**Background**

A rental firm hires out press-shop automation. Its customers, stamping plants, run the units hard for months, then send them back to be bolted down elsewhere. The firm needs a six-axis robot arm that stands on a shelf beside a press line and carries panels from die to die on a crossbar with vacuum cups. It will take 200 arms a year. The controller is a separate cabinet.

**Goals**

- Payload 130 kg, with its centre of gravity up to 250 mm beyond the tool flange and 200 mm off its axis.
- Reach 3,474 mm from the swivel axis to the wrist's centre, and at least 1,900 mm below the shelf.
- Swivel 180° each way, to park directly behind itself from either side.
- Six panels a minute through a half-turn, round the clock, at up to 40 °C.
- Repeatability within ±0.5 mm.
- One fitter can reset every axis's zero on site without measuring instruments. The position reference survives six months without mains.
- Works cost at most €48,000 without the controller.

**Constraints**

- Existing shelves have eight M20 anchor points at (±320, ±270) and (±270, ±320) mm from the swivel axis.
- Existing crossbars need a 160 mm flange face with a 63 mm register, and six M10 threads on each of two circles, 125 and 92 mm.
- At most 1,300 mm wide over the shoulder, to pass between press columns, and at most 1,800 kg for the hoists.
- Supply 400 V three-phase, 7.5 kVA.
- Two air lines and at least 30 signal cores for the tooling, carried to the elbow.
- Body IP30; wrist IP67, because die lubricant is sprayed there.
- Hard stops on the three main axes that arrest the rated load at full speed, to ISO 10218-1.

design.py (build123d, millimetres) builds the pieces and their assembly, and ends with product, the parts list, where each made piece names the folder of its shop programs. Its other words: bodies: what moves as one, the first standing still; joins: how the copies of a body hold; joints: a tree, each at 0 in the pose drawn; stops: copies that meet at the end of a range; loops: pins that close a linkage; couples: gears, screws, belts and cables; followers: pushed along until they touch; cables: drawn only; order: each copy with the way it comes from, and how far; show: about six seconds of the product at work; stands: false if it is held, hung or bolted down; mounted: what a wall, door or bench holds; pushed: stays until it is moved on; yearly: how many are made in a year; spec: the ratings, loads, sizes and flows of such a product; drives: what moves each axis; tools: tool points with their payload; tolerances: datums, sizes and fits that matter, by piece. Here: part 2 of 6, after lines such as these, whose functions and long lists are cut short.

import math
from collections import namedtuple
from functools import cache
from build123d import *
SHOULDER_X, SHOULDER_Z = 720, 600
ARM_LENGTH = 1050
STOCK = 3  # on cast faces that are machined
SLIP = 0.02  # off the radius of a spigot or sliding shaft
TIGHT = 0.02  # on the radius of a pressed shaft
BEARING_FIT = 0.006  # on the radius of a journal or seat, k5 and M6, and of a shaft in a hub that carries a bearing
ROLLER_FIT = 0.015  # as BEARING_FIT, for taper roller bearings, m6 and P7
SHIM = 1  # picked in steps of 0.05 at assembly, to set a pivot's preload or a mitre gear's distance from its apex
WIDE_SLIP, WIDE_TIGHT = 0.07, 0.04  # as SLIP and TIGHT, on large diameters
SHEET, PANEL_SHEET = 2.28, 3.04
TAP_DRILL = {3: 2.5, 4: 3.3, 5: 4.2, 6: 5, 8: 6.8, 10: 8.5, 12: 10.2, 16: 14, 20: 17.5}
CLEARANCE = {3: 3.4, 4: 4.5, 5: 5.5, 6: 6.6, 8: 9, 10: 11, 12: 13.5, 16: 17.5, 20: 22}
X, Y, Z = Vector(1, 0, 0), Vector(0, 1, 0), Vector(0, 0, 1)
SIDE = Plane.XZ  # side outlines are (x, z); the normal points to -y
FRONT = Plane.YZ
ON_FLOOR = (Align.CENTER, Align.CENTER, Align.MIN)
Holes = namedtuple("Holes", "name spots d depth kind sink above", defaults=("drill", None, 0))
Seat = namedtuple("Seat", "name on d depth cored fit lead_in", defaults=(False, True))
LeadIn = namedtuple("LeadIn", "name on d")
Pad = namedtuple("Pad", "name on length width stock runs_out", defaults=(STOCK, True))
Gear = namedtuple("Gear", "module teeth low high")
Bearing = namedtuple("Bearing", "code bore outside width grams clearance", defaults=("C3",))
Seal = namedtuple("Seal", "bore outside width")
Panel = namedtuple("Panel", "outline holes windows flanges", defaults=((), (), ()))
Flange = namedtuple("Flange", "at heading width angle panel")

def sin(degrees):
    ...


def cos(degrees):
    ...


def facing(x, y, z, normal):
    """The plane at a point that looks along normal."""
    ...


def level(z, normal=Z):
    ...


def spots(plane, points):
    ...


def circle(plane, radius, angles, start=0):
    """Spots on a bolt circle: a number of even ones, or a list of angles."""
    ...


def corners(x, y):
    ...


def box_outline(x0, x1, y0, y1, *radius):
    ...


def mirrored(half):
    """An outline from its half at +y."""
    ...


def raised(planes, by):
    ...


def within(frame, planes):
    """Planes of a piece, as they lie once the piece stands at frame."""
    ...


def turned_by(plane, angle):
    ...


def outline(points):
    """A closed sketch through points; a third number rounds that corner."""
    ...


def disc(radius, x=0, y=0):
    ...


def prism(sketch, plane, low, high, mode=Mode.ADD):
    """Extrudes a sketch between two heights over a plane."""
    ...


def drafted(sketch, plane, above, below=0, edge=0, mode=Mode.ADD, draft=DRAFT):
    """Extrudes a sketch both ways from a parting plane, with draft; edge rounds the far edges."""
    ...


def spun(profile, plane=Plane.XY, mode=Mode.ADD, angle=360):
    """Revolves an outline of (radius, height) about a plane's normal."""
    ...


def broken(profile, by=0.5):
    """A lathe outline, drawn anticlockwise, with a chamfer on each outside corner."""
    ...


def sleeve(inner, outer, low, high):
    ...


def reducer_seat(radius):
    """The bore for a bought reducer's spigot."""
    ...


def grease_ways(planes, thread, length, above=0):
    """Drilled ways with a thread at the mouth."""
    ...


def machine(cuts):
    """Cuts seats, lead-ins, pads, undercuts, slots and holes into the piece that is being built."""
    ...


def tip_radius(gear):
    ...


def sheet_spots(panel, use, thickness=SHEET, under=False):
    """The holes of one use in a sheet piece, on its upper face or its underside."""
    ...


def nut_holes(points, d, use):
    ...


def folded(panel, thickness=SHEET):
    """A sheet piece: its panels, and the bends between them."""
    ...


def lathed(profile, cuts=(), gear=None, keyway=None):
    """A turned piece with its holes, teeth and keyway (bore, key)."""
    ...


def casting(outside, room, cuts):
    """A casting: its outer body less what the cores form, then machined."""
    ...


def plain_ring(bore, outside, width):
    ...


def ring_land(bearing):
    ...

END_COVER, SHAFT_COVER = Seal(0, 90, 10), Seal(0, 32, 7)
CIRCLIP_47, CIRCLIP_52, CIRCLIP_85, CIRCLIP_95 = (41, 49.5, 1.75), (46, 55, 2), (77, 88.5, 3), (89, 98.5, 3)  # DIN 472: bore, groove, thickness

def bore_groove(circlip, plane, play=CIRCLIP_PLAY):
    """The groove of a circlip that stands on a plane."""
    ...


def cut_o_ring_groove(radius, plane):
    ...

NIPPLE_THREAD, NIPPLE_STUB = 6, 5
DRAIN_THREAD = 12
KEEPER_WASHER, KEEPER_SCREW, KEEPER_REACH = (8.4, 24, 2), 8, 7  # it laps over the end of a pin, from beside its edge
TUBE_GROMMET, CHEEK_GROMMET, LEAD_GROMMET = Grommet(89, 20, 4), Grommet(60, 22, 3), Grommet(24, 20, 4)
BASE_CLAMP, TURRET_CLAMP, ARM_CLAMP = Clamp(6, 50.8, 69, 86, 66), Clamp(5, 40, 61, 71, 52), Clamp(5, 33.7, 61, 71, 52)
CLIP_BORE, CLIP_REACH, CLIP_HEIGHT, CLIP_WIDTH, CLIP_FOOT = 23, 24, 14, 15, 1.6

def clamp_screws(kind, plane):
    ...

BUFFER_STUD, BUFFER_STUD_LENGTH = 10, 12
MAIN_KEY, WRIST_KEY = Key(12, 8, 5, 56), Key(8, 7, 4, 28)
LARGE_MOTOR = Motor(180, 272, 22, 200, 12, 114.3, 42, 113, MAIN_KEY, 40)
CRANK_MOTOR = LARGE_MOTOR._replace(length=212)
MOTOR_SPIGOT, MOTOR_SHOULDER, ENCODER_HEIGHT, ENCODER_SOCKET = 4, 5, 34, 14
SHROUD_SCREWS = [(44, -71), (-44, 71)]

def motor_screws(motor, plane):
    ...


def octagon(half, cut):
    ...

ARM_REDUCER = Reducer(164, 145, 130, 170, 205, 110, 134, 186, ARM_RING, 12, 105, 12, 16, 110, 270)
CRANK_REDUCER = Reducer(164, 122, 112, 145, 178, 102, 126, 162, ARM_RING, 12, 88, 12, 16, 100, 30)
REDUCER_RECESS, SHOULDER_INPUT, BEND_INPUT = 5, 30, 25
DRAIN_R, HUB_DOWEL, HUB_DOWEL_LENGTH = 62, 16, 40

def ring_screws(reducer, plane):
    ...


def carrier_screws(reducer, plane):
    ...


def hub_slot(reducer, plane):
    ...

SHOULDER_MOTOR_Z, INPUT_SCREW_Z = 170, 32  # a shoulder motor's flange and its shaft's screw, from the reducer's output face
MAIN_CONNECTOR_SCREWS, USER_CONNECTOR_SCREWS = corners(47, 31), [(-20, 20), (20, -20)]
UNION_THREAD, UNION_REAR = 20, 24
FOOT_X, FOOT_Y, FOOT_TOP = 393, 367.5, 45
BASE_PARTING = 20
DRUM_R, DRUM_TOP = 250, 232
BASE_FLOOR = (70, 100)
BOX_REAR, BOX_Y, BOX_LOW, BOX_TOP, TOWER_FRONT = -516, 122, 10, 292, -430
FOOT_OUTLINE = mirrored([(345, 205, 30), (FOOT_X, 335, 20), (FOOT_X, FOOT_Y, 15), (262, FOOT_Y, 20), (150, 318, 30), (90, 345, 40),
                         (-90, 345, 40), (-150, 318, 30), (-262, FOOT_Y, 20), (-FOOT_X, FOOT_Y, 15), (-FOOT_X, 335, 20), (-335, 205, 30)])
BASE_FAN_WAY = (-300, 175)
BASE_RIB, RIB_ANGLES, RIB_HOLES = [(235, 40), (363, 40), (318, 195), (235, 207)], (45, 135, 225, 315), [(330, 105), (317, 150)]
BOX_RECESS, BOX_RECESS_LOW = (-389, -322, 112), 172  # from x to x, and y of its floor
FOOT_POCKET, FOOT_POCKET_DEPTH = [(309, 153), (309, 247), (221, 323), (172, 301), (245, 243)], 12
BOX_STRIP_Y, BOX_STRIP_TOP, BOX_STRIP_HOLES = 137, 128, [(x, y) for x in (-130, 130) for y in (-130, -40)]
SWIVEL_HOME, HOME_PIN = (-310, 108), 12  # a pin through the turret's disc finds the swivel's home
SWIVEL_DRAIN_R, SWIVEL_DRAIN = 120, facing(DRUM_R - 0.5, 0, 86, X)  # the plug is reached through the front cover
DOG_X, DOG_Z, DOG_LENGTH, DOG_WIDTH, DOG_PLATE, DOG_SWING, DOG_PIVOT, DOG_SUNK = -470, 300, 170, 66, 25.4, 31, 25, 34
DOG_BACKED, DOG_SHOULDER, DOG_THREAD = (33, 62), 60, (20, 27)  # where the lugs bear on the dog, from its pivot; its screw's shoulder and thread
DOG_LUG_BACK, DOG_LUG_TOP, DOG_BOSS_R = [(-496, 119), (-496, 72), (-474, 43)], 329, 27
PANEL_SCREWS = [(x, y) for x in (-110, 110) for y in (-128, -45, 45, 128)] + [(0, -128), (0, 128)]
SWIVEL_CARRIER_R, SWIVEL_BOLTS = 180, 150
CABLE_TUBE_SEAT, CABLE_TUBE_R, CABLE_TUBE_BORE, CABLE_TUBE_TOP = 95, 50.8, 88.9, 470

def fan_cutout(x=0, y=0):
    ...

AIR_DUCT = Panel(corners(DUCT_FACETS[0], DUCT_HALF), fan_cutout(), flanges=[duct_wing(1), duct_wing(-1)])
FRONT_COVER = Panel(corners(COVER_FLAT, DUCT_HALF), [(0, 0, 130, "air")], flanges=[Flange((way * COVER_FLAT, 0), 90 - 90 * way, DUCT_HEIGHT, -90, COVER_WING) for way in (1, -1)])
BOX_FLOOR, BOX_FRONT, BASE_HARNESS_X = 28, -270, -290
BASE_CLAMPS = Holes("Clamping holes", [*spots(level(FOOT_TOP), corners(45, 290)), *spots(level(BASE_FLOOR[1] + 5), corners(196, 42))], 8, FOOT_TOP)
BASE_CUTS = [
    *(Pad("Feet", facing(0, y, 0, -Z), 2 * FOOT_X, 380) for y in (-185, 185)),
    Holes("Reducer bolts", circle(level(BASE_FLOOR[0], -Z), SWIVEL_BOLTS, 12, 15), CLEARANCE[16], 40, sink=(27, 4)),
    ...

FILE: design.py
@cache
def base_outside():
    parting = level(BASE_PARTING)
    along, across = Vector(cos(DOG_SWING), sin(DOG_SWING)), Vector(-sin(DOG_SWING), cos(DOG_SWING))
    stop = [Vector(DOG_X, 0) + along * reach + across * (DOG_WIDTH / 2) for reach in DOG_BACKED]
    with BuildPart() as base:
        drafted(outline(FOOT_OUTLINE), parting, FOOT_TOP - BASE_PARTING, BASE_PARTING + STOCK, edge=2.5)
        for side_x, side_y in corners(1, 1):
            drafted(outline([(side_x * x, side_y * y, 4) for x, y in FOOT_POCKET]), level(-STOCK), FOOT_POCKET_DEPTH + STOCK, mode=Mode.SUBTRACT, draft=3)
        spun([(0, 30), (DRUM_R + 9, 30), (DRUM_R + 9, FOOT_TOP + 1), (DRUM_R + 0.5, FOOT_TOP + 9), (DRUM_R - 3, DRUM_TOP, 4), (0, DRUM_TOP)])
        # connector box, its tower, and the lugs that stop the dog
        drafted(outline(box_outline(BOX_REAR - 7, -200, -BOX_Y - 2, BOX_Y + 2, 8)), parting, DRUM_TOP - 4 - BASE_PARTING, BASE_PARTING - BOX_LOW)
        drafted(outline(box_outline(BOX_REAR - 7, TOWER_FRONT + 4, -BOX_Y - 2, BOX_Y + 2, 8)), parting, BOX_TOP - BASE_PARTING)
        drafted(outline(box_outline(BOX_REAR - 7, BOX_REAR + 22, -BOX_STRIP_Y - 1, BOX_STRIP_Y + 1, 4)), parting, BOX_STRIP_TOP - BASE_PARTING, BASE_PARTING - BOX_LOW)
        prism(outline(corners(200, 400)), facing(BOX_REAR, 0, 0, -X), 0, 20, Mode.SUBTRACT)
        for way in (1, -1):
            lug = [(x, way * y) for x, y in [(stop[0].X, stop[0].Y), (stop[1].X, stop[1].Y), (stop[1].X, DOG_LUG_BACK[0][1]), *DOG_LUG_BACK]]
            drafted(outline(lug), level(BOX_TOP - 2), DOG_LUG_TOP - BOX_TOP + 2)
            rear, front, floor = BOX_RECESS
            drafted(outline([(x, way * y) for x, y in box_outline(rear, front, floor, BOX_Y + 10)]), level(DRUM_TOP), 0, DRUM_TOP - BOX_RECESS_LOW, mode=Mode.SUBTRACT, draft=2)
        drafted(disc(DOG_BOSS_R, DOG_X), level(BOX_TOP - 2), DOG_Z - 1 - BOX_TOP)
        drafted(disc(19, DOG_X), level(BOX_TOP - 2), DOG_Z + STOCK - BOX_TOP + 2)
        # a rib from the drum to each foot
        for angle in RIB_ANGLES:
            with BuildPart(mode=Mode.PRIVATE) as rib:
                prism(outline(BASE_RIB), SIDE, -10, 10)
                drafted(outline(box_outline(200, 400, -8, 8)), level(40), 170, mode=Mode.INTERSECT, draft=1.5)
            add(rib.part.moved(Rot(0, 0, angle)))
        spun([(0, BASE_FLOOR[1] + 5), (220, BASE_FLOOR[1] + 5, 4), (224, DRUM_TOP + 1), (0, DRUM_TOP + 1)], mode=Mode.SUBTRACT)
    return base.part


@cache
def base_room():
    """The hollow under the floor with its ribs, the cable way, and the inside of the box."""
    under = BASE_FLOOR[0] - STOCK
    with BuildPart() as room:
        spun([(0, -30), (228, -30), (228, under, 10), (0, under)])
        with Locations((0, 0, 25)), PolarLocations(205, 6):
            Box(60, 14, under, align=ON_FLOOR, mode=Mode.SUBTRACT)
        prism(disc(CABLE_TUBE_SEAT / 2 - 2.5), Plane.XY, 0, 150)
        prism(outline([(-560, BOX_FLOOR), (-250, BOX_FLOOR), (-250, -30), (-150, -30), (-150, under - 3), (-205, under - 3), (-240, 94), (BOX_FRONT, 100), (BOX_FRONT, 210, 10), (-456, 210, 15), (-456, 262, 15), (-560, 262)]), SIDE, -100, 100)
        spun([(0, 238), (DOG_BOSS_R - 2, 238, 4), (DOG_BOSS_R + 6, 263), (0, 263)], facing(DOG_X, 0, 0, Z), Mode.SUBTRACT)
        prism(outline(corners(85, 360)), Plane.XY, -30, BOX_LOW)
        prism(disc(LEAD_GROMMET.hole / 2, *BASE_FAN_WAY), SIDE, -BOX_Y - 12, BOX_Y + 12)
    return room.part


@cache
def make_base():
    return casting(base_outside(), base_room(), [BASE_CLAMPS, *BASE_CUTS])


@cache
def make_air_duct():
    return folded(AIR_DUCT)


@cache
def make_front_cover():
    return folded(FRONT_COVER)


# However the dog lies, the turret's lug meets its flank or its round nose, and throws it over. It holds the drive's peak torque without yielding.
# In an overrun at full speed and reach it bends over the base's lug while the brake closes, and is then renewed.
STOP_DOG = Panel(box_outline(-DOG_WIDTH / 2, DOG_LENGTH, -DOG_WIDTH / 2, DOG_WIDTH / 2, DOG_WIDTH / 2 - 1))
STOP_DOG_CUTS = [Holes("Pivot", [level(DOG_PLATE)], DOG_PIVOT, DOG_PLATE + 1, "ream")]


@cache
def make_stop_dog():
    with BuildPart() as dog:
        add(folded(STOP_DOG, DOG_PLATE))
        machine(STOP_DOG_CUTS)
    return dog.part


@cache
def make_dog_screw():
    """ISO 7379 shoulder screw 25 x 60, M20; its shoulder is sunk in the base."""
    (thread, length), shoulder, top = DOG_THREAD, DOG_PIVOT / 2 - 0.04, DOG_SHOULDER + 16
    with BuildPart() as screw:
        spun(broken([(0, -length), (thread / 2, -length), (thread / 2, 0), (shoulder, 0), (shoulder, DOG_SHOULDER), (18, DOG_SHOULDER), (18, top), (0, top)]))
        with BuildSketch(level(top)):
            RegularPolygon(6, 6, major_radius=False)
        extrude(amount=-10, mode=Mode.SUBTRACT)
    return screw.part


# The rear panel, seen from behind. Two unions lead air to the elbow; the third is the plugged port for a fieldbus cable, whose tube is left out
MAIN_CONNECTOR_AT, USER_CONNECTOR_AT, BASE_UNIONS = (-38, -35), (62, 52), [(-70, 52), (-30, 52), (10, 52)]
BOARD_AT, BOARD_SIZE, BOARD_HOLES, BOARD_THICKNESS, STANDOFF_LENGTH, STANDOFF_SHANK = (60, -32), (60, 84), corners(25, 37), 1.6, 12, 4.2
BOARD_SOCKET_Y = 26
BATTERY_AT, BATTERY_SCREWS, BATTERY_SIZE = (0, -102), corners(47, 6), (110, 30, 20)


def shifted(points, by):
    return [(x + by[0], y + by[1]) for x, y in points]


def user_cutouts(connector, unions):
    return [(*connector, 38, "user"), *nut_holes(shifted(USER_CONNECTOR_SCREWS, connector), 4, "user"), *((*p, UNION_THREAD + 0.5, "union") for p in unions)]


CONNECTOR_PANEL = Panel(
    box_outline(-119, 119, -138, 138, 4),
    [*((*p, CLEARANCE[6], "frame") for p in PANEL_SCREWS), *nut_holes(shifted(MAIN_CONNECTOR_SCREWS, MAIN_CONNECTOR_AT), 4, "main"), *user_cutouts(USER_CONNECTOR_AT, BASE_UNIONS),
     *((*p, STANDOFF_SHANK, "standoff") for p in shifted(BOARD_HOLES, BOARD_AT)), *((*p, CLEARANCE[4], "battery") for p in shifted(BATTERY_SCREWS, BATTERY_AT))],
    [shifted(corners(39, 23), MAIN_CONNECTOR_AT)])
BATTERY_TAPS = [Holes("holder", spots(level(0, -Z), BATTERY_SCREWS), 4, 10, "tap")]


@cache
def make_connector_panel():
    return folded(CONNECTOR_PANEL, PANEL_SHEET)


@cache
def make_battery_board():
    with BuildPart() as board:
        with BuildSketch():
            Rectangle(*BOARD_SIZE)
            with Locations(*BOARD_HOLES):
                Circle(1.6, mode=Mode.SUBTRACT)
        extrude(amount=BOARD_THICKNESS)
    return board.part


@cache
def make_standoff():
    return lathed(sleeve(1.5, STANDOFF_SHANK / 2, 0, STANDOFF_LENGTH))


@cache
def make_battery():
    with BuildPart() as battery:
        prism(outline(box_outline(-BATTERY_SIZE[0] / 2, BATTERY_SIZE[0] / 2, -BATTERY_SIZE[1] / 2, BATTERY_SIZE[1] / 2, 4)), Plane.XY, 0, BATTERY_SIZE[2])
        machine(BATTERY_TAPS)
    return battery.part


# ---------------------------------------------------------------- swivel drive
SWIVEL_RATIO = 41
SWIVEL_CASE = (236, 262)  # the flange of the reducer's case
SWIVEL_PILOT, SWIVEL_RING, SWIVEL_RING_COUNT, SWIVEL_SEAL_R, CARRIER_SEAL_R = 200, 228, 24, 208, 130
SLEEVE_BORE, SLEEVE_R, SLEEVE_TOP, SLEEVE_BOLTS = 52, 64, 370, 84
SWIVEL_MOTOR_X, SWIVEL_MOTOR_Z, SWIVEL_IDLER_X = -320, 550, -210
SWIVEL_MESH, SWIVEL_FACE = 385, 32
CENTRE_GEAR, SWIVEL_IDLER, SWIVEL_PINION = Gear(4, 70, 0, SWIVEL_FACE), Gear(4, 35, 0, SWIVEL_FACE), Gear(4, 20, -1, SWIVEL_FACE + 1)
CENTRE_BEARING, SWIVEL_IDLER_BEARING = Bearing("ball bearing 6824", 120, 150, 16, 570), Bearing("double-row angular contact bearing 3205", 25, 52, 20.6, 180)
TUBE_SEAL = Seal(CABLE_TUBE_SEAT, 115, 12)
GEAR_CASE_ROOF, CENTRE_BEARING_Z, TUBE_SEAL_Z, GEAR_CASE_TOP = 428, 430, 450, 464
TURRET_FLOOR, GEAR_CASE_PILOT, GEAR_CASE_BOLTS, CENTRING_DEPTH = 300, 160, 187, 6
SWIVEL_CARRIER_TAPS = [Holes("base", circle(level(BASE_FLOOR[1], -Z), SWIVEL_BOLTS, 12, 15), 16, 30, "tap")]
SWIVEL_CASE_TAPS = [Holes("turret", circle(level(SWIVEL_CASE[1]), SWIVEL_RING, SWIVEL_RING_COUNT, 7.5), 12, 22, "tap")]
SWIVEL_INPUT_TAPS = [Holes("centre gear", circle(level(SLEEVE_TOP), SLEEVE_BOLTS, 8), 8, 17, "tap")]


@cache
def make_swivel_carrier():
    with BuildPart() as carrier:
        spun(broken([(SLEEVE_BORE, BASE_FLOOR[1]), (SWIVEL_CARRIER_R - SLIP, BASE_FLOOR[1]), (SWIVEL_CARRIER_R - SLIP, 114), (168, 114), (168, 240), (178, 240), (178, 262), (SLEEVE_R + 0.05, 262), (SLEEVE_R + 0.05, 180), (SLEEVE_BORE, 180)], 1))
        cut_o_ring_groove(CARRIER_SEAL_R, level(BASE_FLOOR[1], -Z))
        machine([*SWIVEL_CARRIER_TAPS, Holes("grease way", [facing(SWIVEL_DRAIN_R, 0, SWIVEL_CASE[1], Z)], DRAIN_THREAD, SWIVEL_CASE[1] - BASE_FLOOR[1])])
    return carrier.part


@cache
def make_swivel_case():
    low, top = SWIVEL_CASE
    with BuildPart() as case:
        spun(broken([(168.05, 114.5), (212, 114.5), (212, low), (245, low), (245, top), (SWIVEL_PILOT - SLIP, top), (SWIVEL_PILOT - SLIP, top + 8), (SLEEVE_R + 0.5, top + 8), (SLEEVE_R + 0.5, top + 1), (178.5, top + 1), (178.5, 239.95), (168.05, 239.95)], 1))
        cut_o_ring_groove(SWIVEL_SEAL_R, level(top))
        machine([*SWIVEL_CASE_TAPS, Holes("grease ways", circle(level(SWIVEL_CASE[1] + 8), SWIVEL_DRAIN_R, 3, 60), 40, 8, "flat")])
    return case.part


@cache
def make_swivel_input():
    return lathed(broken([(SLEEVE_BORE, 180.5), (SLEEVE_R, 180.5), (SLEEVE_R, SLEEVE_TOP - 26), (96, SLEEVE_TOP - 26), (96, SLEEVE_TOP), (SLEEVE_R - SLIP, SLEEVE_TOP), (SLEEVE_R - SLIP, SLEEVE_TOP + 5), (SLEEVE_BORE, SLEEVE_TOP + 5)]), SWIVEL_INPUT_TAPS)


CABLE_TUBE = broken([(CABLE_TUBE_BORE / 2, BASE_FLOOR[0]), (CABLE_TUBE_SEAT / 2 + WIDE_TIGHT, BASE_FLOOR[0]), (CABLE_TUBE_SEAT / 2 + WIDE_TIGHT, BASE_FLOOR[1]), (CABLE_TUBE_R, BASE_FLOOR[1]),
                     (CABLE_TUBE_R, TUBE_SEAL_Z - 6), (CABLE_TUBE_SEAT / 2, TUBE_SEAL_Z - 6), (CABLE_TUBE_SEAT / 2, CABLE_TUBE_TOP), (CABLE_TUBE_BORE / 2, CABLE_TUBE_TOP)], 0.8)
CENTRE_HUB, CENTRE_SEAT = SLEEVE_TOP - SWIVEL_MESH, CENTRE_BEARING_Z - SWIVEL_MESH
CENTRE_GEAR_BLANK = broken([(SLEEVE_R, CENTRE_HUB), (96, CENTRE_HUB), (96, 0), (tip_radius(CENTRE_GEAR), 0), (tip_radius(CENTRE_GEAR), SWIVEL_FACE), (64, SWIVEL_FACE), (64, CENTRE_SEAT),
                            (CENTRE_BEARING.bore / 2 + BEARING_FIT, CENTRE_SEAT), (CENTRE_BEARING.bore / 2 + BEARING_FIT, CENTRE_SEAT + 16), (SLEEVE_BORE, CENTRE_SEAT + 16), (SLEEVE_BORE, CENTRE_HUB + 6), (SLEEVE_R, CENTRE_HUB + 6)])
CENTRE_GEAR_CUTS = [Holes("Screws", circle(level(22), SLEEVE_BOLTS, 8), CLEARANCE[8], 38, sink=(15, 11))]
SWIVEL_IDLER_BLANK = broken([(26 - BEARING_FIT, 0), (tip_radius(SWIVEL_IDLER), 0), (tip_radius(SWIVEL_IDLER), SWIVEL_FACE), (23, SWIVEL_FACE), (23, 26), (26 - BEARING_FIT, 26)])
SWIVEL_IDLER_CIRCLIP = level(26 - SWIVEL_IDLER_BEARING.width, -Z)
SWIVEL_IDLER_GROOVE = bore_groove(CIRCLIP_52, SWIVEL_IDLER_CIRCLIP)
SWIVEL_PINION_TOP = SWIVEL_MOTOR_Z - MOTOR_SPIGOT - 50 - SWIVEL_MESH
SWIVEL_PINION_BLANK = broken([(21, -1), (tip_radius(SWIVEL_PINION), -1), (tip_radius(SWIVEL_PINION), SWIVEL_FACE + 1), (33, SWIVEL_FACE + 1), (33, SWIVEL_PINION_TOP), (21, SWIVEL_PINION_TOP)])
# The keyway is DIN 6885's sliding fit, D10, so that it still takes the motor's key once hardened. The end screw clamps the pinion, so the play is no lost motion.
SWIVEL_KEYWAY = MAIN_KEY._replace(width=MAIN_KEY.width + 0.1)
PLUG_REACH = SWIVEL_MOTOR_Z - LARGE_MOTOR.shaft_length - SWIVEL_MESH + 1  # from the pinion's lower face to the shaft's end
PINION_PLUG = broken([(10, -5), (29, -5), (29, 0), (21 + TIGHT, 0), (21 + TIGHT, PLUG_REACH), (CLEARANCE[12] / 2, PLUG_REACH), (CLEARANCE[12] / 2, 13), (10, 13)])
# The idler's pin has a shoulder, which holds the bearing down on a spot face in the gear case.
SWIVEL_PIN_Z, SWIVEL_PIN_TOP, SWIVEL_PIN_HEAD = 367, 447, 35
SWIVEL_PIN_SEAT = SWIVEL_MESH + SWIVEL_IDLER_CIRCLIP.origin.Z
SWIVEL_PIN_STEP, SWIVEL_PIN_R = SWIVEL_PIN_SEAT + SWIVEL_IDLER_BEARING.width, SWIVEL_IDLER_BEARING.bore / 2 + BEARING_FIT
SWIVEL_PIN = broken([(0, SWIVEL_PIN_Z), (SWIVEL_PIN_R, SWIVEL_PIN_Z), (SWIVEL_PIN_R, SWIVEL_PIN_STEP), (15.5, SWIVEL_PIN_STEP), (15.5, SWIVEL_PIN_STEP + 16),
                     (SWIVEL_PIN_HEAD / 2 + TIGHT, SWIVEL_PIN_STEP + 16), (SWIVEL_PIN_HEAD / 2 + TIGHT, SWIVEL_PIN_TOP), (0, SWIVEL_PIN_TOP)], 0.8)


@cache
def make_cable_tube():
    return lathed(CABLE_TUBE)


@cache
def make_centre_gear():
    return lathed(CENTRE_GEAR_BLANK, CENTRE_GEAR_CUTS, CENTRE_GEAR)


@cache
def make_swivel_idler():
    return lathed(SWIVEL_IDLER_BLANK, [SWIVEL_IDLER_GROOVE], SWIVEL_IDLER)


@cache
def make_swivel_idler_pin():
    return lathed(SWIVEL_PIN)


@cache
def make_swivel_pinion():
    return lathed(SWIVEL_PINION_BLANK, gear=SWIVEL_PINION, keyway=(LARGE_MOTOR.shaft, SWIVEL_KEYWAY))


@cache
def make_pinion_plug():
    return lathed(PINION_PLUG)


SWIVEL_MOTOR_PLANE = Plane((SWIVEL_MOTOR_X, 0, SWIVEL_MOTOR_Z), x_dir=-X, z_dir=Z)
GEAR_CASE_PARTING = TURRET_FLOOR - STOCK
GEAR_CASE_SCREWS = circle(level(TURRET_FLOOR + 18), GEAR_CASE_BOLTS, [a + q for q in (0, 180) for a in (45, 90, 135)] + [0])
GEAR_CASE_GREASE = [facing(110, 0, 442, Z), facing(-250, 55, 441, Z)]
GEAR_CASE_JACKS = circle(level(TURRET_FLOOR + 20), GEAR_CASE_BOLTS, [22, 112, 248, 338])
SWIVEL_KEEPER = facing(SWIVEL_IDLER_X, SWIVEL_PIN_HEAD / 2 + KEEPER_REACH, SWIVEL_PIN_TOP, Z)
PINION_COVER_PLANE, PINION_HATCH, PINION_COVER_SCREWS = facing(SWIVEL_MOTOR_X, 0, 352, -Z), 70, [(52 * cos(a), 52 * sin(a)) for a in range(0, 360, 60)]
PINION_COVER = Panel(box_outline(-60, 60, -60, 60, 59), [(*p, CLEARANCE[5], "case") for p in PINION_COVER_SCREWS])
PEDESTAL_RIB, PEDESTAL_RIBS_X = [(40, 420), (54, 420), (88, 521), (40, 521)], (-28, 28)
GEAR_CASE_CUTS = [
    Pad("Motor face", facing(SWIVEL_MOTOR_X, 0, SWIVEL_MOTOR_Z, Z), 190, 190),
    Seat("Motor pilot", facing(SWIVEL_MOTOR_X, 0, SWIVEL_MOTOR_Z, Z), LARGE_MOTOR.spigot, 6, 96, True),
    Holes("Motor screws", motor_screws(LARGE_MOTOR, SWIVEL_MOTOR_PLANE), 12, 22, "tap"),
    Holes("Idler pin", [facing(SWIVEL_IDLER_X, 0, SWIVEL_PIN_SEAT, Z)], SWIVEL_IDLER_BEARING.bore, 24, "ream", sink=(SWIVEL_PIN_HEAD - 1, SWIVEL_PIN_TOP - SWIVEL_PIN_SEAT)),
    Seat("Idler pin's head", facing(SWIVEL_IDLER_X, 0, SWIVEL_PIN_TOP, Z), SWIVEL_PIN_HEAD, 22, SWIVEL_PIN_HEAD - 1, True, lead_in=False),
    Holes("Keeper screw", [SWIVEL_KEEPER], KEEPER_SCREW, 12, "tap"),
    Holes("Flange screws", GEAR_CASE_SCREWS, CLEARANCE[10], 22, sink=(20, 4)),
    Holes("Grease ways", GEAR_CASE_GREASE, NIPPLE_THREAD, 17, "tap"),
    Holes("Jacking holes", GEAR_CASE_JACKS, 8, 27, "tap"),
    Seat("Seal bore", level(GEAR_CASE_TOP), TUBE_SEAL.outside, GEAR_CASE_TOP - TUBE_SEAL_Z, 110, True),
    Seat("Flange face", level(GEAR_CASE_PARTING, -Z), 420, STOCK, 300),
    Seat("Register", level(TURRET_FLOOR, -Z), 2 * GEAR_CASE_PILOT, CENTRING_DEPTH, 300, True),
    Seat("Cover face", PINION_COVER_PLANE.offset(STOCK), 124, STOCK, PINION_HATCH),
    Holes("Cover screws", spots(PINION_COVER_PLANE, PINION_COVER_SCREWS), 5, 11, "tap"),
    Seat("Bearing seat", level(GEAR_CASE_ROOF, -Z), CENTRE_BEARING.outside, CENTRE_BEARING.width + 3.5, 110, True),  # the bearing floats in it
]


@cache
def gear_case_outside():
    with BuildPart() as case:
        spun([(0, GEAR_CASE_PARTING), (205, GEAR_CASE_PARTING), (204.5, 320, 3), (167, 320, 6), (164.5, 442, 14), (96, 442, 6), (90, GEAR_CASE_TOP, 3), (0, GEAR_CASE_TOP)])
        # the tunnel for idler and pinion, the pedestal and the motor's flange
        prism(outline(mirrored([(-120, 93), (-245, 93, 60), (SWIVEL_MOTOR_X - 10, 52)])), Plane.XY, 362, 441)
        low = PINION_COVER_PLANE.origin.Z - STOCK
        spun([(0, low), (60, low, 2), (60, 490, 10), (100, 530), (0, 530)], facing(SWIVEL_MOTOR_X, 0, 0, Z))
        for x in PEDESTAL_RIBS_X:
            for way in (1, -1):
                prism(outline([(way * y, z) for y, z in PEDESTAL_RIB]), FRONT, SWIVEL_MOTOR_X + x - 4, SWIVEL_MOTOR_X + x + 4)
        prism(outline(octagon(91, 8)), facing(SWIVEL_MOTOR_X, 0, 0, Z), 519, SWIVEL_MOTOR_Z + STOCK)
        prism(outline(box_outline(SWIVEL_MOTOR_X + 91, 0, -100, 100)), Plane.XY, 500, 560, Mode.SUBTRACT)
        prism(disc(24, SWIVEL_IDLER_X), Plane.XY, 352, SWIVEL_PIN_TOP)
        prism(disc(13), SWIVEL_KEEPER, -10, 0)
    return case.part


@cache
def gear_case_room():
    with BuildPart() as room:
        spun([(0, 260), (150, 260), (150, GEAR_CASE_ROOF, 6), (55, GEAR_CASE_ROOF), (55, 490), (0, 490)])
        prism(outline(mirrored([(-100, 80), (-240, 80, 48), (SWIVEL_MOTOR_X, 40)])), Plane.XY, 378, GEAR_CASE_ROOF)
        spun([(0, 330), (PINION_HATCH / 2, 330), (PINION_HATCH / 2, 366), (48, 366, 5), (48, 590), (0, 590)], facing(SWIVEL_MOTOR_X, 0, 0, Z))
        spun([(0, 370), (19, 370), (19, SWIVEL_MESH - 1), (15.5, SWIVEL_MESH + 3), (15.5, SWIVEL_PIN_SEAT + 2), (0, SWIVEL_PIN_SEAT + 2)], facing(SWIVEL_IDLER_X, 0, 0, Z), Mode.SUBTRACT)
    return room.part


@cache
def make_swivel_gear_case():
    return casting(gear_case_outside(), gear_case_room(), GEAR_CASE_CUTS)


@cache
def make_pinion_cover():
    return folded(PINION_COVER)


CENTRING_RING = broken(sleeve(GEAR_CASE_PILOT - 9, GEAR_CASE_PILOT - WIDE_SLIP, -CENTRING_DEPTH, CENTRING_DEPTH - 0.2), 0.8)


@cache
def make_centring_ring():
    return lathed(CENTRING_RING)


# ---------------------------------------------------------------- turret
DISC_R, DISC_LOW, DISC_TOP = 360, 255, 296
WALL_Y, CHEEK_Y, TROUGH_Y, TUB_R, TROUGH_FLOOR, TROUGH_END = 280, 210, 140, 250, 420, 572
HUB_Y = 130  # the reducers' output faces
TURRET_SIDE = [(-300, 280), (420, 280), (420, 396), (SHOULDER_X, 396), (SHOULDER_X, 751), (285, 751, 40), (85, 661, 40), (-68, 661, 20), (-112, 716, 12), (-207, 716, 12), (-207, 344, 12), (-300, 344)]
TURRET_PLAN = mirrored([(SHOULDER_X + 10, CHEEK_Y), (350, CHEEK_Y, 60), (262, WALL_Y, 40), (-310, WALL_Y)])
TURRET_REAR_FLARE = [(290, 270), (450, 270), (450, 730), (358, 730), (290, 400, 200)]
TURRET_FRONT_FLARE = [(290, 270), (560, 270), (560, 401), (290, 401, 95)]
ARM_DRUM_R, CRANK_DRUM_R = 229, 184
# Each cheek is a cored box up to its drum, the right one with a notch for the leads. The trough's floor runs into both at its full thickness, with blends
CHEEK_WALL, CHEEK_BOX_X, FLOOR_BLEND, KEEL_Y, KEEL_LOW = 18, 280, 30, 175, 373
TROUGH = [(0, TROUGH_FLOOR), (TROUGH_END, TROUGH_FLOOR, 4), (TROUGH_END, 320), (1040, 320), (1040, 920), (0, 920)]
KEEL = [(400, 410), (425, KEEL_LOW), (TROUGH_END + FLOOR_BLEND, KEEL_LOW), (TROUGH_END + 3 * FLOOR_BLEND, 410)]
LEAD_NOTCH, THROUGH_CHEEK = box_outline(240, 490, 430, 512, 25), CHEEK_Y - TROUGH_Y
CAP_RELIEF = [(180, -130), (180, -147), (CHEEK_BOX_X, -147), (CHEEK_BOX_X + 60, -130)]  # the link's cap passes here at full reach
TURRET_BOSSES = [(x, z) for x in (-105, 125) for z in (530, 620)]
BOSS_Y = WALL_Y + 7
ARM_STOP_LUG = [(384, 735), (493, 735), (436, 800)]
EYE_LUG = [(880, 608), (1002, 608, 20), (1002, 714, 12), (880, 714)]
TOP_LUG = [(694, 810), (746, 810), (741, 865, 10), (699, 865, 10)]
REAR_EYES, FRONT_EYES = ([facing(x, way * y, z, Z) for way in (1, -1)] for x, y, z in ((-158, 238, 711), (965, 186, 712)))
EYE_SEATS = [Pad("Eye seat", eye, 104, 32) for eye in REAR_EYES]  # where the cast-on feet are milled off
CHEEK_CABLE_WAY = (445, 465, CHEEK_GROMMET.hole / 2 - 0.5)  # the motors' plugs pass it
LUG_PIN, LUG_PIN_SIZE, LUG_PIN_SUNK = facing(385, 0, 278, -Z), (12, 30), 12
LEAD_CLIP = turned_by(facing(-175, 195, 670, -Y), 160)  # for the swivel motor's leads
# The crank motor's leads cross the tub low down, behind and below the crank's sweep, and run on in the right cheek's pocket. Three clips hold them
CHEEK_POCKET_Y, TUB_SLOPE, CLIP_LAND = 185, [(TUB_R + 2, 340), (300, 415)], 2

TUB_FACE = Plane((TUB_SLOPE[1][0], 0, TUB_SLOPE[1][1]), x_dir=-Y, z_dir=(TUB_SLOPE[0][1] - TUB_SLOPE[1][1], 0, TUB_SLOPE[1][0] - TUB_SLOPE[0][0])).offset(CLIP_LAND)
TUB_CLIPS = [Plane(Rot(0, 0, angle) * TUB_FACE.location * Pos(0, -22) * Rot(0, 0, 180)) for angle in (8, -20)]
CHEEK_CLIP = facing(378, -CHEEK_POCKET_Y, 486, Y)
LEAD_CLIPS = [LEAD_CLIP, *TUB_CLIPS, CHEEK_CLIP]
# At home the lower arm stands upright and the crank lies level. Then a pin through the top lug enters the arm, and one through the cheek the crank
ARM_HOME, CRANK_HOME = 243, (-112, 200)
TURRET_HARNESS, TURRET_EARTH = facing(320, 70, TROUGH_FLOOR, Z), facing(430, 100, TROUGH_FLOOR, Z)
ARM_PLANE = Plane((SHOULDER_X, HUB_Y, SHOULDER_Z), x_dir=-X, z_dir=Y)
CRANK_PLANE = Plane((SHOULDER_X, -HUB_Y, SHOULDER_Z), x_dir=X, z_dir=-Y)
FLOOR_BUFFER, FRONT_BUFFER = facing(435, -72, TROUGH_FLOOR, Z), facing(TROUGH_END, 75, 397, X)

# Motor shrouds lie on the motor's end face; the fan ducts lean between cheek and shroud.
SHROUD_HALF = 98
SHROUD_FLAT = SHROUD_HALF - SHEET
SHORT_WALL = 145  # the hidden wall of each shroud must clear the brake's ram
FAN_DUCT_ANGLE, FAN_DUCT_X, FAN_DUCT_LENGTH, FAN_DUCT_FAN = 55, 432, 300, 150
FAN_DUCT_FLAT = SHROUD_HALF
FAN_DUCT_SCREWS = [(632, 440)]
FAN_DUCT_CHEEK = [(505, 262), (505, 308), (645, 308), (645, 462)]
FAN_DUCT_Y = CHEEK_Y + 2 * SHEET * (1 - cos(FAN_DUCT_ANGLE))


def fan_duct_cheek(way):
    """A stepped cheek of the fan duct, worked out from its corners in plan."""
    def flat(x, y):
        dx, dy = x - FAN_DUCT_X, y - FAN_DUCT_Y
        return way * (dx * cos(FAN_DUCT_ANGLE) + dy * sin(FAN_DUCT_ANGLE) - FAN_DUCT_LENGTH / 2), dx * sin(FAN_DUCT_ANGLE) - dy * cos(FAN_DUCT_ANGLE) - SHEET

    half = FAN_DUCT_LENGTH / 2 - 10
    shape = [(-way * half, 0), (-way * half, 14), *(flat(*p) for p in FAN_DUCT_CHEEK), (way * half, 14), (way * half, 0)]
    return Flange((FAN_DUCT_LENGTH / 2, way * FAN_DUCT_FLAT), 90 * way, 2 * half, -90, Panel(shape, [(*flat(*p), CLEARANCE[5], "shroud") for p in FAN_DUCT_SCREWS]))


FAN_DUCT_FOOT = Panel(box_outline(-90, 90, 0, 48), [(x, 32, CLEARANCE[6], "cheek") for x in (-75, 75)])
FAN_DUCT = Panel(box_outline(0, FAN_DUCT_LENGTH, -FAN_DUCT_FLAT, FAN_DUCT_FLAT), fan_cutout(FAN_DUCT_FAN), flanges=[fan_duct_cheek(1), fan_duct_cheek(-1), Flange((0, 0), 180, 180, FAN_DUCT_ANGLE, FAN_DUCT_FOOT)])
FAN_DUCT_PLANES = [Plane((FAN_DUCT_X, way * FAN_DUCT_Y, SHOULDER_Z), x_dir=(cos(FAN_DUCT_ANGLE), way * sin(FAN_DUCT_ANGLE), 0), z_dir=(-sin(FAN_DUCT_ANGLE), way * cos(FAN_DUCT_ANGLE), 0)) for way in (1, -1)]
FAN_DUCT_FEET = [within(plane, sheet_spots(FAN_DUCT, "cheek")) for plane in FAN_DUCT_PLANES]


def shroud(walls):
    """walls: heading and panel of each wall."""
    flanges = [Flange((SHROUD_FLAT * cos(heading), SHROUD_FLAT * sin(heading)), heading, 2 * SHROUD_FLAT, -90, wall) for heading, wall in walls]
    window = [(-50, -82), (34, -82), (34, -62), (50, -62), (50, 58), (-50, 58)]
    return Panel(corners(SHROUD_FLAT, SHROUD_FLAT), [(*p, CLEARANCE[6], "motor") for p in SHROUD_SCREWS], [window], flanges)


def shoulder_shroud(motor, way):
    """way: +1 on the left of the robot, where the motor's x points to the rear."""
    depth, end = motor.length - 12, HUB_Y + SHOULDER_MOTOR_Z + motor.length - SHEET
    nuts = [(way * (SHOULDER_X - x), end - y) for x, y in FAN_DUCT_SCREWS]
    top = Panel(box_outline(-SHROUD_FLAT, SHROUD_FLAT, 0, depth), nut_holes(nuts, 5, "duct"))
    slot = [(SHROUD_FLAT, SHORT_WALL), (33, SHORT_WALL), (33, 16), (-33, 16), (-33, SHORT_WALL), (-SHROUD_FLAT, SHORT_WALL)]
    bottom = Panel([(-SHROUD_FLAT, 0), (SHROUD_FLAT, 0), *slot], nut_holes([(-x, y) for x, y in nuts], 5, "duct"))
    return shroud([(270, bottom), (90, top)])


ARM_SHROUD, CRANK_SHROUD = shoulder_shroud(LARGE_MOTOR, 1), shoulder_shroud(CRANK_MOTOR, -1)
SWIVEL_WALL = box_outline(-SHROUD_FLAT, SHROUD_FLAT, 0, LARGE_MOTOR.length - 12)
SWIVEL_SHROUD = shroud([(180, Panel(box_outline(-SHROUD_FLAT, SHROUD_FLAT, 0, SHORT_WALL))), (0, Panel(SWIVEL_WALL)), (90, Panel(SWIVEL_WALL, fan_cutout(0, 94)))])


def drum_cuts(plane, reducer, radius):
    seat = plane.offset(reducer.seat)
    return [Seat("Drum face", seat.offset(STOCK), 2 * radius + 4, STOCK, 2 * reducer.body - 6),
            Seat("Reducer pilot", seat, reducer_seat(reducer.body), 22, 2 * reducer.body - 6, True),
            Holes("Reducer screws", ring_screws(reducer, seat), 12, 28, "tap")]


TURRET_CLAMPS = [Holes("Clamping holes in the disc", spots(level(DISC_TOP), [*corners(45, 330), (-300, 150), (-300, -150)]), 8, 45),
                 Holes("Clamping holes in the walls", [facing(x, way * WALL_Y, 575, Y * way) for x in (-20, 30) for way in (1, -1)], 8, 40),  # screws in them hold the turret on the mill
                 *(Holes("Fan duct screws", raised(feet, -SHEET), 6, 32, "tap") for feet in FAN_DUCT_FEET),
                 *(Holes("Fan duct screws, through", raised(feet, -SHEET), TAP_DRILL[6], THROUGH_CHEEK) for feet in FAN_DUCT_FEET)]
TURRET_CUTS = [
    Seat("Reducer face", level(DISC_LOW - STOCK, -Z), 500, SWIVEL_CASE[1] - DISC_LOW + STOCK, 2 * GEAR_CASE_PILOT - 6),
    Seat("Reducer pilot", level(SWIVEL_CASE[1], -Z), reducer_seat(SWIVEL_PILOT), 9, 2 * GEAR_CASE_PILOT - 6, True),
    Holes("Reducer screws", circle(level(SWIVEL_CASE[1], -Z), SWIVEL_RING, SWIVEL_RING_COUNT, 7.5), CLEARANCE[12], 42),
    Seat("Floor", level(TURRET_FLOOR + STOCK), 2 * TUB_R - 12, STOCK, 2 * GEAR_CASE_PILOT - 6),
    Seat("Centring bore", level(TURRET_FLOOR), 2 * GEAR_CASE_PILOT, CENTRING_DEPTH, 2 * GEAR_CASE_PILOT - 6, True),
    Holes("Gear case screws", raised(GEAR_CASE_SCREWS, -18), 10, 20, "tap"),
    Holes("Lifting eyes", [*REAR_EYES, *FRONT_EYES], 20, 32, "tap", above=5),
    Holes("Crank buffer", [FLOOR_BUFFER], BUFFER_STUD, 16, "tap"),
    Holes("Harness screws", [*clamp_screws(TURRET_CLAMP, TURRET_HARNESS), TURRET_EARTH, *LEAD_CLIPS], 6, 13, "tap", above=1),
    Holes("Arm buffer", [FRONT_BUFFER], BUFFER_STUD, 16, "tap"),
    *drum_cuts(ARM_PLANE, ARM_REDUCER, ARM_DRUM_R),
    *drum_cuts(CRANK_PLANE, CRANK_REDUCER, CRANK_DRUM_R),
    *(Holes("Fork pocket bosses", [facing(x, way * BOSS_Y, z, Y * way) for x, z in TURRET_BOSSES], 12, 20, "tap") for way in (1, -1)),
    Holes("Lug pin", [LUG_PIN], LUG_PIN_SIZE[0], LUG_PIN_SUNK, "ream to floor", above=1),
    Holes("Home pin hole, swivel", [facing(*SWIVEL_HOME, DISC_LOW, -Z)], HOME_PIN, 43, "ream"),
    Holes("Home pin hole, lift", [facing(SHOULDER_X, CHEEK_Y, SHOULDER_Z + ARM_HOME, Y)], HOME_PIN, THROUGH_CHEEK + STOCK, "ream"),
    Holes("Home pin hole, crank", [facing(SHOULDER_X - CRANK_HOME[1], -CHEEK_Y, SHOULDER_Z + CRANK_HOME[0], -Y)], HOME_PIN, THROUGH_CHEEK + STOCK, "ream"),
]


@cache
def turret_outside():
    with BuildPart() as turret:
        drafted(outline(TURRET_SIDE), SIDE, WALL_Y + 5, WALL_Y + 5)
        prism(outline(TURRET_PLAN), Plane.XY, 200, 800, Mode.INTERSECT)
        spun(TURRET_REAR_FLARE, Plane((0, 0, 0), x_dir=Y, z_dir=Z), Mode.SUBTRACT, 180)
        spun(TURRET_FRONT_FLARE, Plane((0, 0, 0), x_dir=-Y, z_dir=Z), Mode.SUBTRACT, 180)
        with BuildPart():
            spun(sleeve(0, DISC_R, DISC_LOW, 310))
            drafted(outline(box_outline(-400, 400, 240, DISC_TOP)), SIDE, 370, 370, mode=Mode.INTERSECT)
        # the shoulder drums, and the lugs for lifting, stops and the zero mark
        drafted(disc(ARM_DRUM_R, SHOULDER_X, SHOULDER_Z), SIDE, 0, HUB_Y + ARM_REDUCER.seat + STOCK, edge=5)
        drafted(disc(CRANK_DRUM_R, SHOULDER_X, SHOULDER_Z), SIDE, HUB_Y + CRANK_REDUCER.seat + STOCK)
        drafted(outline(EYE_LUG), SIDE, 226, 226, edge=5)
        drafted(outline(TOP_LUG), SIDE, 0, CHEEK_Y)
        drafted(outline(ARM_STOP_LUG), SIDE, 0, CHEEK_Y - 2)
        drafted(outline(KEEL), SIDE, KEEL_Y, KEEL_Y)
        drafted(outline([(270, 278), (420, 278, 4), (420, DISC_TOP, 4), (DISC_R, DISC_TOP), (DISC_R, DOG_Z + 25, 5), (270, DOG_Z + 25)]), SIDE, 20, 20, edge=3)
        for x, z in TURRET_BOSSES:
            for way in (1, -1):
                spun([(0, -2), (26, -2), (22, 7, 2), (0, 7)], facing(x, way * WALL_Y, z, Y * way))
    return turret.part


@cache
def turret_room():
    """Tub, trough, the hollows of the cheeks, and the drums' bores."""
    with BuildPart() as room:
        prism(outline(TROUGH), SIDE, -TROUGH_Y, TROUGH_Y)
        fillet(room.edges().filter_by(Plane.XZ), FLOOR_BLEND)
        prism(outline([(370, 722), (510, 722), (510, 820), (370, 820)]), SIDE, -TROUGH_Y - 1, -80, Mode.SUBTRACT)
        with BuildPart():
            prism(outline([(20, 430), (600, 430), (600, 722), (294, 722, 50), (94, 632, 40), (20, 632)]), SIDE, -300, 300)
            prism(outline(box_outline(CHEEK_BOX_X, SHOULDER_X, 300, 800)), SIDE, -TROUGH_Y - CHEEK_WALL, TROUGH_Y + CHEEK_WALL, Mode.SUBTRACT)
            spun([(0, 340), *TUB_SLOPE, (300, 432), (0, 432)])
            prism(outline(mirrored([(590, CHEEK_POCKET_Y, 20), (340, CHEEK_POCKET_Y, 70), (252, 254, 25), (22, 254)])), Plane.XY, 300, 800, Mode.INTERSECT)
            for plane, radius in ((ARM_PLANE, ARM_DRUM_R), (CRANK_PLANE, CRANK_DRUM_R)):
                prism(disc(radius - 8), plane, 0, 100, Mode.SUBTRACT)
        prism(outline(LEAD_NOTCH), SIDE, 0, CHEEK_POCKET_Y)
        prism(outline(CAP_RELIEF), Plane.XY, 480, 800)
        for clip in TUB_CLIPS:
            prism(outline(box_outline(-13, 13, -13, CLIP_REACH + 13, 6)), clip, -CLIP_LAND - 2, 0, Mode.SUBTRACT)
        # pockets behind the lifting eyes
        prism(outline(box_outline(-190, -100, 430, 655, 15)), SIDE, -236, 236)
        prism(disc(26, 932, 646), SIDE, -190, 190)
        spun([(0, 225), (GEAR_CASE_PILOT - 3, 225), (GEAR_CASE_PILOT - 3, TURRET_FLOOR + STOCK), (TUB_R, TURRET_FLOOR + STOCK, 5), (TUB_R, 800), (0, 800)])
        prism(outline(box_outline(-330, -100, -195, 195)), Plane.XY, 338, 800)
        for plane, reducer in ((ARM_PLANE, ARM_REDUCER), (CRANK_PLANE, CRANK_REDUCER)):
            spun([(0, 0), (reducer.body + 3, 0), (reducer.body + 3, reducer.seat - 21), (reducer.body - 3, reducer.seat - 19), (reducer.body - 3, reducer.seat + STOCK), (reducer.body - 5, reducer.seat + 40), (0, reducer.seat + 40)], plane)
        drafted(disc(CHEEK_CABLE_WAY[2] + 4, *CHEEK_CABLE_WAY[:2]), SIDE, CHEEK_Y + 25, CHEEK_Y + 25)
    return room.part


@cache
def make_turret():
    return casting(turret_outside(), turret_room(), [*TURRET_CLAMPS, *EYE_SEATS, *TURRET_CUTS])


# The discs close the shoulder reducers and carry the motors; they share the reducer's coordinates.
INPUT_SEAL, INPUT_SEAL_Z, DISC_STEP, DISC_SCREW_GRIP = Seal(2 * SHOULDER_INPUT, 80, 10), 146, 156, 12
DISC_LIFTING_HOLES = [0, 124, 180, 304]


def disc_profile(reducer):
    spigot, step, top = reducer.body - 10 - SLIP, reducer.ring - 22, SHOULDER_MOTOR_Z
    return broken([(34, reducer.top - 4), (spigot, reducer.top - 4), (spigot, reducer.top), (reducer.rim, reducer.top), (reducer.rim, DISC_STEP), (step, DISC_STEP), (step, top),
                   (LARGE_MOTOR.spigot / 2, top), (LARGE_MOTOR.spigot / 2, top - 6), (INPUT_SEAL.outside / 2, top - 6), (INPUT_SEAL.outside / 2, INPUT_SEAL_Z), (34, INPUT_SEAL_Z)], 1)


def disc_grease(reducer):
    """Grease goes in at either nipple, and through the reducer to the drain in the hub."""
    return circle(level(SHOULDER_MOTOR_Z), reducer.carrier + 6, [90, 270])


def disc_cuts(reducer):
    return [Holes("Ring screws", ring_screws(reducer, level(reducer.top + DISC_SCREW_GRIP)), CLEARANCE[12], DISC_SCREW_GRIP + 1, sink=(20, DISC_STEP - reducer.top - DISC_SCREW_GRIP)),
            Holes("Motor screws", motor_screws(LARGE_MOTOR, level(SHOULDER_MOTOR_Z)), 12, 22, "tap"),
            Holes("Lifting holes", circle(level(DISC_STEP), reducer.ring, DISC_LIFTING_HOLES), 10, 12, "tap"),
            *grease_ways(disc_grease(reducer), NIPPLE_THREAD, SHOULDER_MOTOR_Z - reducer.top + 6)]


@cache
def make_arm_disc():
    return lathed(disc_profile(ARM_REDUCER), disc_cuts(ARM_REDUCER))


@cache
def make_crank_disc():
    return lathed(disc_profile(CRANK_REDUCER), disc_cuts(CRANK_REDUCER))


@cache
def make_swivel_shroud():
    return folded(SWIVEL_SHROUD)


@cache
def make_arm_shroud():
    return folded(ARM_SHROUD)


@cache
def make_crank_shroud():
    return folded(CRANK_SHROUD)


@cache
def make_fan_duct():
    return folded(FAN_DUCT)


# ---------------------------------------------------------------- lower arm, about the shoulder axis
ARM_Y, ARM_TOP, ARM_BOTTOM, ARM_WALL, ARM_CHAMFER = 125, 47, -162, 14, (30, 38)
ARM_HUB_R, HUB_RIM, HUB_GAP = 170, HUB_Y + 5, 25
FORK_Y, FORK_GAP, FORK_START, FORK_CROTCH, ELBOW_EYE_R = 150, 108, 690, 795, 89
ARM_SIDE = [(60, ARM_BOTTOM), (838, ARM_BOTTOM, 30), (905, -137), (962, -137), (962, -119), (ARM_LENGTH + 20, -85), (ARM_LENGTH, 87), (905, 52, 60), (842, 52), (842, ARM_TOP), (60, ARM_TOP)]
ARM_PLAN = mirrored([(ARM_LENGTH + 100, FORK_Y - 2), (790, FORK_Y - 2, 60), (FORK_START, ARM_Y, 60), (0, ARM_Y)])
ARM_LOW_LUG = [(110, -125), (125, -185), (190, -209, 4), (240, -150)]
ARM_BUFFERS, ARM_BUFFER_Z = [(300, 102), (690, 45)], 55  # the turret meets the first, the elbow lever the second
FOLD_BUFFER = (282, -102)  # the crank meets it
HUB_BORE, HUB_FLOOR, HUB_DRAIN_DEPTH = 85, 82, 20
# The box runs up to the hub as a closed section, and ends in a bulkhead that wraps round the crank's hub
ROOT_R, ROOT_WALL, ROOT_BLEND, ROOT_WINDOW = 152, 26, 24, box_outline(-28, 28, -82, -12, 27)
HUB_WEB = [(0, 0), (20, -170), (128, -184), (200, -100), (236, 0), (236, 44), (100, 138)]
HUB_POCKET = [(0, -170), (ROOT_R, -170), (ROOT_R, -10, 100), (136, 40, 100), (134, HUB_FLOOR, 25), (HUB_BORE / 2, HUB_FLOOR), (HUB_BORE / 2, 170), (0, 170)]
CRANK_SWEEP = [(-220, -230, 30), (70, -230, 30), (70, -90, 30), (128, -25, 60), (164, 24, 40), (251, 55, 30), (251, 220, 30), (-220, 220, 30)]
ARM_CORE = [(140, ARM_BOTTOM), (FORK_CROTCH, ARM_BOTTOM), (FORK_CROTCH, ARM_TOP), (285, ARM_TOP), (ROOT_R + ROOT_WALL, 8, 20), (ROOT_R + ROOT_WALL, -70, 60), (140, -120, 20)]
ARM_HATCH, ARM_HATCH_Z = box_outline(365, 550, -12, 68, 15), 49
ARM_HARNESS, ARM_EARTH = facing(455, 28, -140, Z), facing(395, 58, -140, Z)
ARM_COVER_SCREWS = [(x, y) for x in (346, 570) for y in (-8, 68)]
ARM_COVER = Panel(box_outline(334, 582, -20, 74, 5), [(*p, CLEARANCE[6], "arm") for p in ARM_COVER_SCREWS])

# A pivot: a pin that is chilled in liquid nitrogen and slid into the middle piece up to its collar, with a spacer on the other side.
# Each cheek holds a seal, a taper roller bearing, a shim and a cap. Grease goes in at the cap and out at the cheek's rim. Sizes are from the middle.
Pivot = namedtuple("Pivot", "bearing seal shim pin press eye bearing_at cheek cap_r cap_thick crown_r crown screw screws screw_r rim")
ELBOW_PIVOT = Pivot(Bearing("taper roller bearing 32013", 65, 100, 23, 620, ""), Seal(80, 100, 10), 80, 70, 0.04, 104, 122, FORK_Y, 87, 14, 58, 20, 8, 6, 72, 87.5)
LINK_PIVOT = Pivot(Bearing("taper roller bearing 32008", 40, 68, 19, 270, ""), Seal(50, 68, 7), 55, 42, 0.025, 30, 44, 67, 58, 10, 28, 17, 6, 4, 46, 60)


def pivot_planes(x, y, z):
    """The pivot's middle, looking to the left and to the right."""
    return [facing(x, y, z, Y), facing(x, y, z, -Y)]


def cap_screws(pivot, plane):
    return circle(plane, pivot.screw_r, pivot.screws, 180 / pivot.screws)


def fork_drains(pivot, planes):
    """Their ways end between seal and bearing."""
    return [facing(*(plane.offset(pivot.bearing_at - 1).origin + Z * pivot.rim), Z) for plane in planes]


def fork_cuts(pivot, planes):
    """Both cheeks are faced and tapped; one pass of the boring bar makes both bearing seats."""
    bore = pivot.bearing.outside
    cuts = [Seat("Cap face", plane.offset(pivot.cheek + STOCK), 2 * pivot.cap_r + 6, STOCK, bore - 5) for plane in planes]
    cuts += [Holes("Cap screws", cap_screws(pivot, plane.offset(pivot.cheek)), pivot.screw, 2 * pivot.screw + 2, "tap") for plane in planes]
    seats = Seat("Bearing seats", planes[0].offset(pivot.cheek), bore - 2 * ROLLER_FIT, 2 * pivot.cheek + 0.5, bore - 5, True)
    return [*cuts, seats, LeadIn(seats.name, planes[1].offset(pivot.cheek), seats.d), *grease_ways(fork_drains(pivot, planes), NIPPLE_THREAD, pivot.rim - bore / 2 + 1, 2.5)]


def hub_drain(plane, reducer, rim):
    """The mouth of the way that lets the reducer's old grease out at the hub's rim."""
    way = turned_by(plane, reducer.drain).x_dir
    return Plane(plane.offset(-HUB_DRAIN_DEPTH).origin + way * rim, x_dir=Y, z_dir=way)


def hub_cuts(plane, reducer, rim):
    """Twelve screws of class 12.9, tightened to 320 Nm on degreased faces, carry the torque. The seat centres the reducer, and its hardened dowel clocks it in a slot."""
    return [Seat("Hub rim", plane.offset(HUB_RIM - HUB_Y + STOCK), 2 * reducer.output + 60, STOCK, HUB_BORE),
            Seat("Reducer seat", plane.offset(HUB_RIM - HUB_Y), reducer_seat(reducer.output), HUB_RIM - HUB_Y, HUB_BORE, True),
            Seat("End cover seat", plane, END_COVER.outside, END_COVER.width + 1, HUB_BORE, True),
            Holes("Reducer bolts", carrier_screws(reducer, plane), 16, 34, "tap"),
            hub_slot(reducer, plane),
            Holes("Drain", circle(plane, DRAIN_R, [reducer.drain]), DRAIN_THREAD, HUB_DRAIN_DEPTH + 5),
            *grease_ways([hub_drain(plane, reducer, rim)], DRAIN_THREAD, rim - DRAIN_R, 1.5)]


ELBOW_PLANES = pivot_planes(ARM_LENGTH, 0, 0)
ARM_CLAMPS = [Holes("Side holes", [facing(x, way * ARM_Y, z, Y * way) for x in (400, 570) for z in (-12, -85)], 8, 20, "tap") for way in (1, -1)]
ARM_HUB = (facing(0, HUB_Y, 0, Y), ARM_REDUCER, ARM_HUB_R - 0.5)
ARM_CUTS = [
    *hub_cuts(*ARM_HUB),
    Holes("Home pin hole", [facing(ARM_HOME, ARM_Y, 0, Y)], HOME_PIN, ARM_WALL + 3, "ream"),
    *fork_cuts(ELBOW_PIVOT, ELBOW_PLANES),
    Holes("Buffers", spots(level(ARM_BUFFER_Z), [*ARM_BUFFERS, FOLD_BUFFER]), BUFFER_STUD, 15, "tap"),
    Holes("Harness screws", [*clamp_screws(ARM_CLAMP, ARM_HARNESS), ARM_EARTH], 6, 13, "tap", above=1),
    Holes("Cover screws", spots(level(ARM_HATCH_Z), ARM_COVER_SCREWS), 6, 20, "tap"),
]


def arm_section(x, inset, chamfer):
    """The box section at x, inset from the outside."""
    y, top, bottom = ARM_Y - inset, ARM_TOP - 1 - inset, ARM_BOTTOM + 1 + inset
    return FRONT.offset(x) * outline([(y, bottom + chamfer[1]), (y, top - chamfer[1]), (y - chamfer[0], top), (chamfer[0] - y, top), (-y, top - chamfer[1]), (-y, bottom + chamfer[1]), (chamfer[0] - y, bottom), (y - chamfer[0], bottom)])


@cache
def lower_arm_outside():
    with BuildPart() as arm:
        drafted(outline(ARM_SIDE), SIDE, FORK_Y, FORK_Y)
        prism(outline(ARM_PLAN), Plane.XY, -200, 200, Mode.INTERSECT)
        # the four long chamfers, which run out before the fork
        for way in (1, -1):
            for z, up in ((ARM_TOP, 1), (ARM_BOTTOM, -1)):
                wedge = [(way * (ARM_Y - ARM_CHAMFER[0] - 6), z + up * 6), (way * (ARM_Y + 6), z - up * (ARM_CHAMFER[1] + 8)), (way * (ARM_Y + 6), z + up * 6)]
                away = [(y + way * 22, height + up * 18) for y, height in wedge]
                loft([FRONT.offset(x) * outline(points) for x, points in ((50, wedge), (FORK_START - 30, wedge), (FORK_START + 4, away))], ruled=True, mode=Mode.SUBTRACT)
        drafted(disc(ARM_HUB_R + 2), SIDE, 0, HUB_RIM + STOCK)
        drafted(outline(HUB_WEB), SIDE, 0, ARM_Y - 2)
        drafted(outline(ARM_LOW_LUG), SIDE, 0, ARM_Y - 2)
        drafted(disc(ELBOW_EYE_R + 1, ARM_LENGTH), SIDE, FORK_Y + STOCK, FORK_Y + STOCK)
        # a core forms the flat lands for the buffers and the cover
        for x, y in [*ARM_BUFFERS, FOLD_BUFFER]:
            with BuildPart():
                drafted(outline(box_outline(x - 30, x + 30, 0, ARM_BUFFER_Z + 10)), SIDE, *((0, y + 25) if y > 0 else (25 - y, 0)))
                prism(outline(box_outline(x - 31, x + 31, -5, ARM_BUFFER_Z)), SIDE, -FORK_Y, FORK_Y, Mode.INTERSECT)
        prism(outline(box_outline(332, 584, -22, 76, 5)), Plane.XY, 40, ARM_HATCH_Z)
    return arm.part


@cache
def lower_arm_room():
    with BuildPart() as room:
        loft([arm_section(x, ARM_WALL, (24, 30)) for x in (120, FORK_CROTCH - ARM_WALL)], ruled=True)
        drafted(outline(ARM_CORE), SIDE, ARM_Y - ARM_WALL + 1, ARM_Y - ARM_WALL + 1, edge=12, mode=Mode.INTERSECT, draft=0.01)
        prism(outline(box_outline(-18, 18, -46, 46, 6)), ARM_HARNESS, -10, 0, Mode.SUBTRACT)
        prism(disc(12), ARM_EARTH, -10, 0, Mode.SUBTRACT)
        prism(outline(ARM_HATCH), Plane.XY, 0, 90)
        prism(outline(box_outline(-50, 50, -85, 10, 20)), FRONT, FORK_CROTCH - 30, FORK_CROTCH + 5)
        prism(outline([(FORK_CROTCH, -112, 12), (870, -112), (870, -200), (ARM_LENGTH + 130, -200), (ARM_LENGTH + 130, 130), (FORK_CROTCH, 130)]), SIDE, -FORK_GAP, FORK_GAP)
        # room for the crank, blended into the hub; the pocket in this hub, and the cable way from it into the box
        drafted(outline(CRANK_SWEEP), SIDE.offset(160), 0, 160 + HUB_GAP, edge=ROOT_BLEND, draft=0.01)
        spun(HUB_POCKET, facing(0, 0, 0, Y))
        prism(outline(ROOT_WINDOW), FRONT, 100, 215)
        prism(disc(ELBOW_PIVOT.bearing.outside / 2 - 2.5, ARM_LENGTH), SIDE, -FORK_Y - 35, FORK_Y + 35)
    return room.part


@cache
def make_lower_arm():
    return casting(lower_arm_outside(), lower_arm_room(), [*ARM_CLAMPS, *ARM_CUTS])


@cache
def make_arm_cover():
    return folded(ARM_COVER)


def collar_profile(pivot):
    """From the middle piece's face, under the seal, to the bearing's inner ring."""
    land = pivot.bearing.bore / 2 + ring_land(pivot.bearing) - 0.5
    return [(pivot.seal.bore / 2, pivot.eye), (pivot.seal.bore / 2, pivot.bearing_at - 1.5), (land, pivot.bearing_at - 1.5), (land, pivot.bearing_at)]


def pin_profile(pivot):
    end, journal, seat = pivot.bearing_at + pivot.bearing.width - 1, pivot.bearing.bore / 2 + ROLLER_FIT, pivot.pin / 2 + pivot.press
    return broken([(0, -end), (journal, -end), (journal, 0.5 - pivot.eye), (seat, 0.5 - pivot.eye), (seat, pivot.eye), *collar_profile(pivot), (journal, pivot.bearing_at), (journal, end), (0, end)], 0.8)


def spacer_profile(pivot):
    bore = pivot.bearing.bore / 2 + 2 * SLIP
    return broken([(bore, pivot.eye), *collar_profile(pivot), (bore, pivot.bearing_at)], 0.4)


def shim(bore, outside):
    """DIN 988."""
    return plain_ring(bore + 0.1, outside - 0.2, SHIM)


def cap_profile(pivot):
    """The cap's face on the cheek is z = 0."""
    spigot, bore = pivot.bearing_at + pivot.bearing.width + SHIM - pivot.cheek, pivot.bearing.outside / 2 - 0.05
    return broken([(0, 0), (bore - 4.5, 0), (bore - 4.5, spigot), (bore, spigot), (bore, 0), (pivot.cap_r, 0), (pivot.cap_r, pivot.cap_thick), (pivot.crown_r + 2, pivot.cap_thick), (pivot.crown_r - 2, pivot.crown), (0, pivot.crown)], 1)


def cap_grip(pivot):
    return pivot.cap_thick - pivot.screw
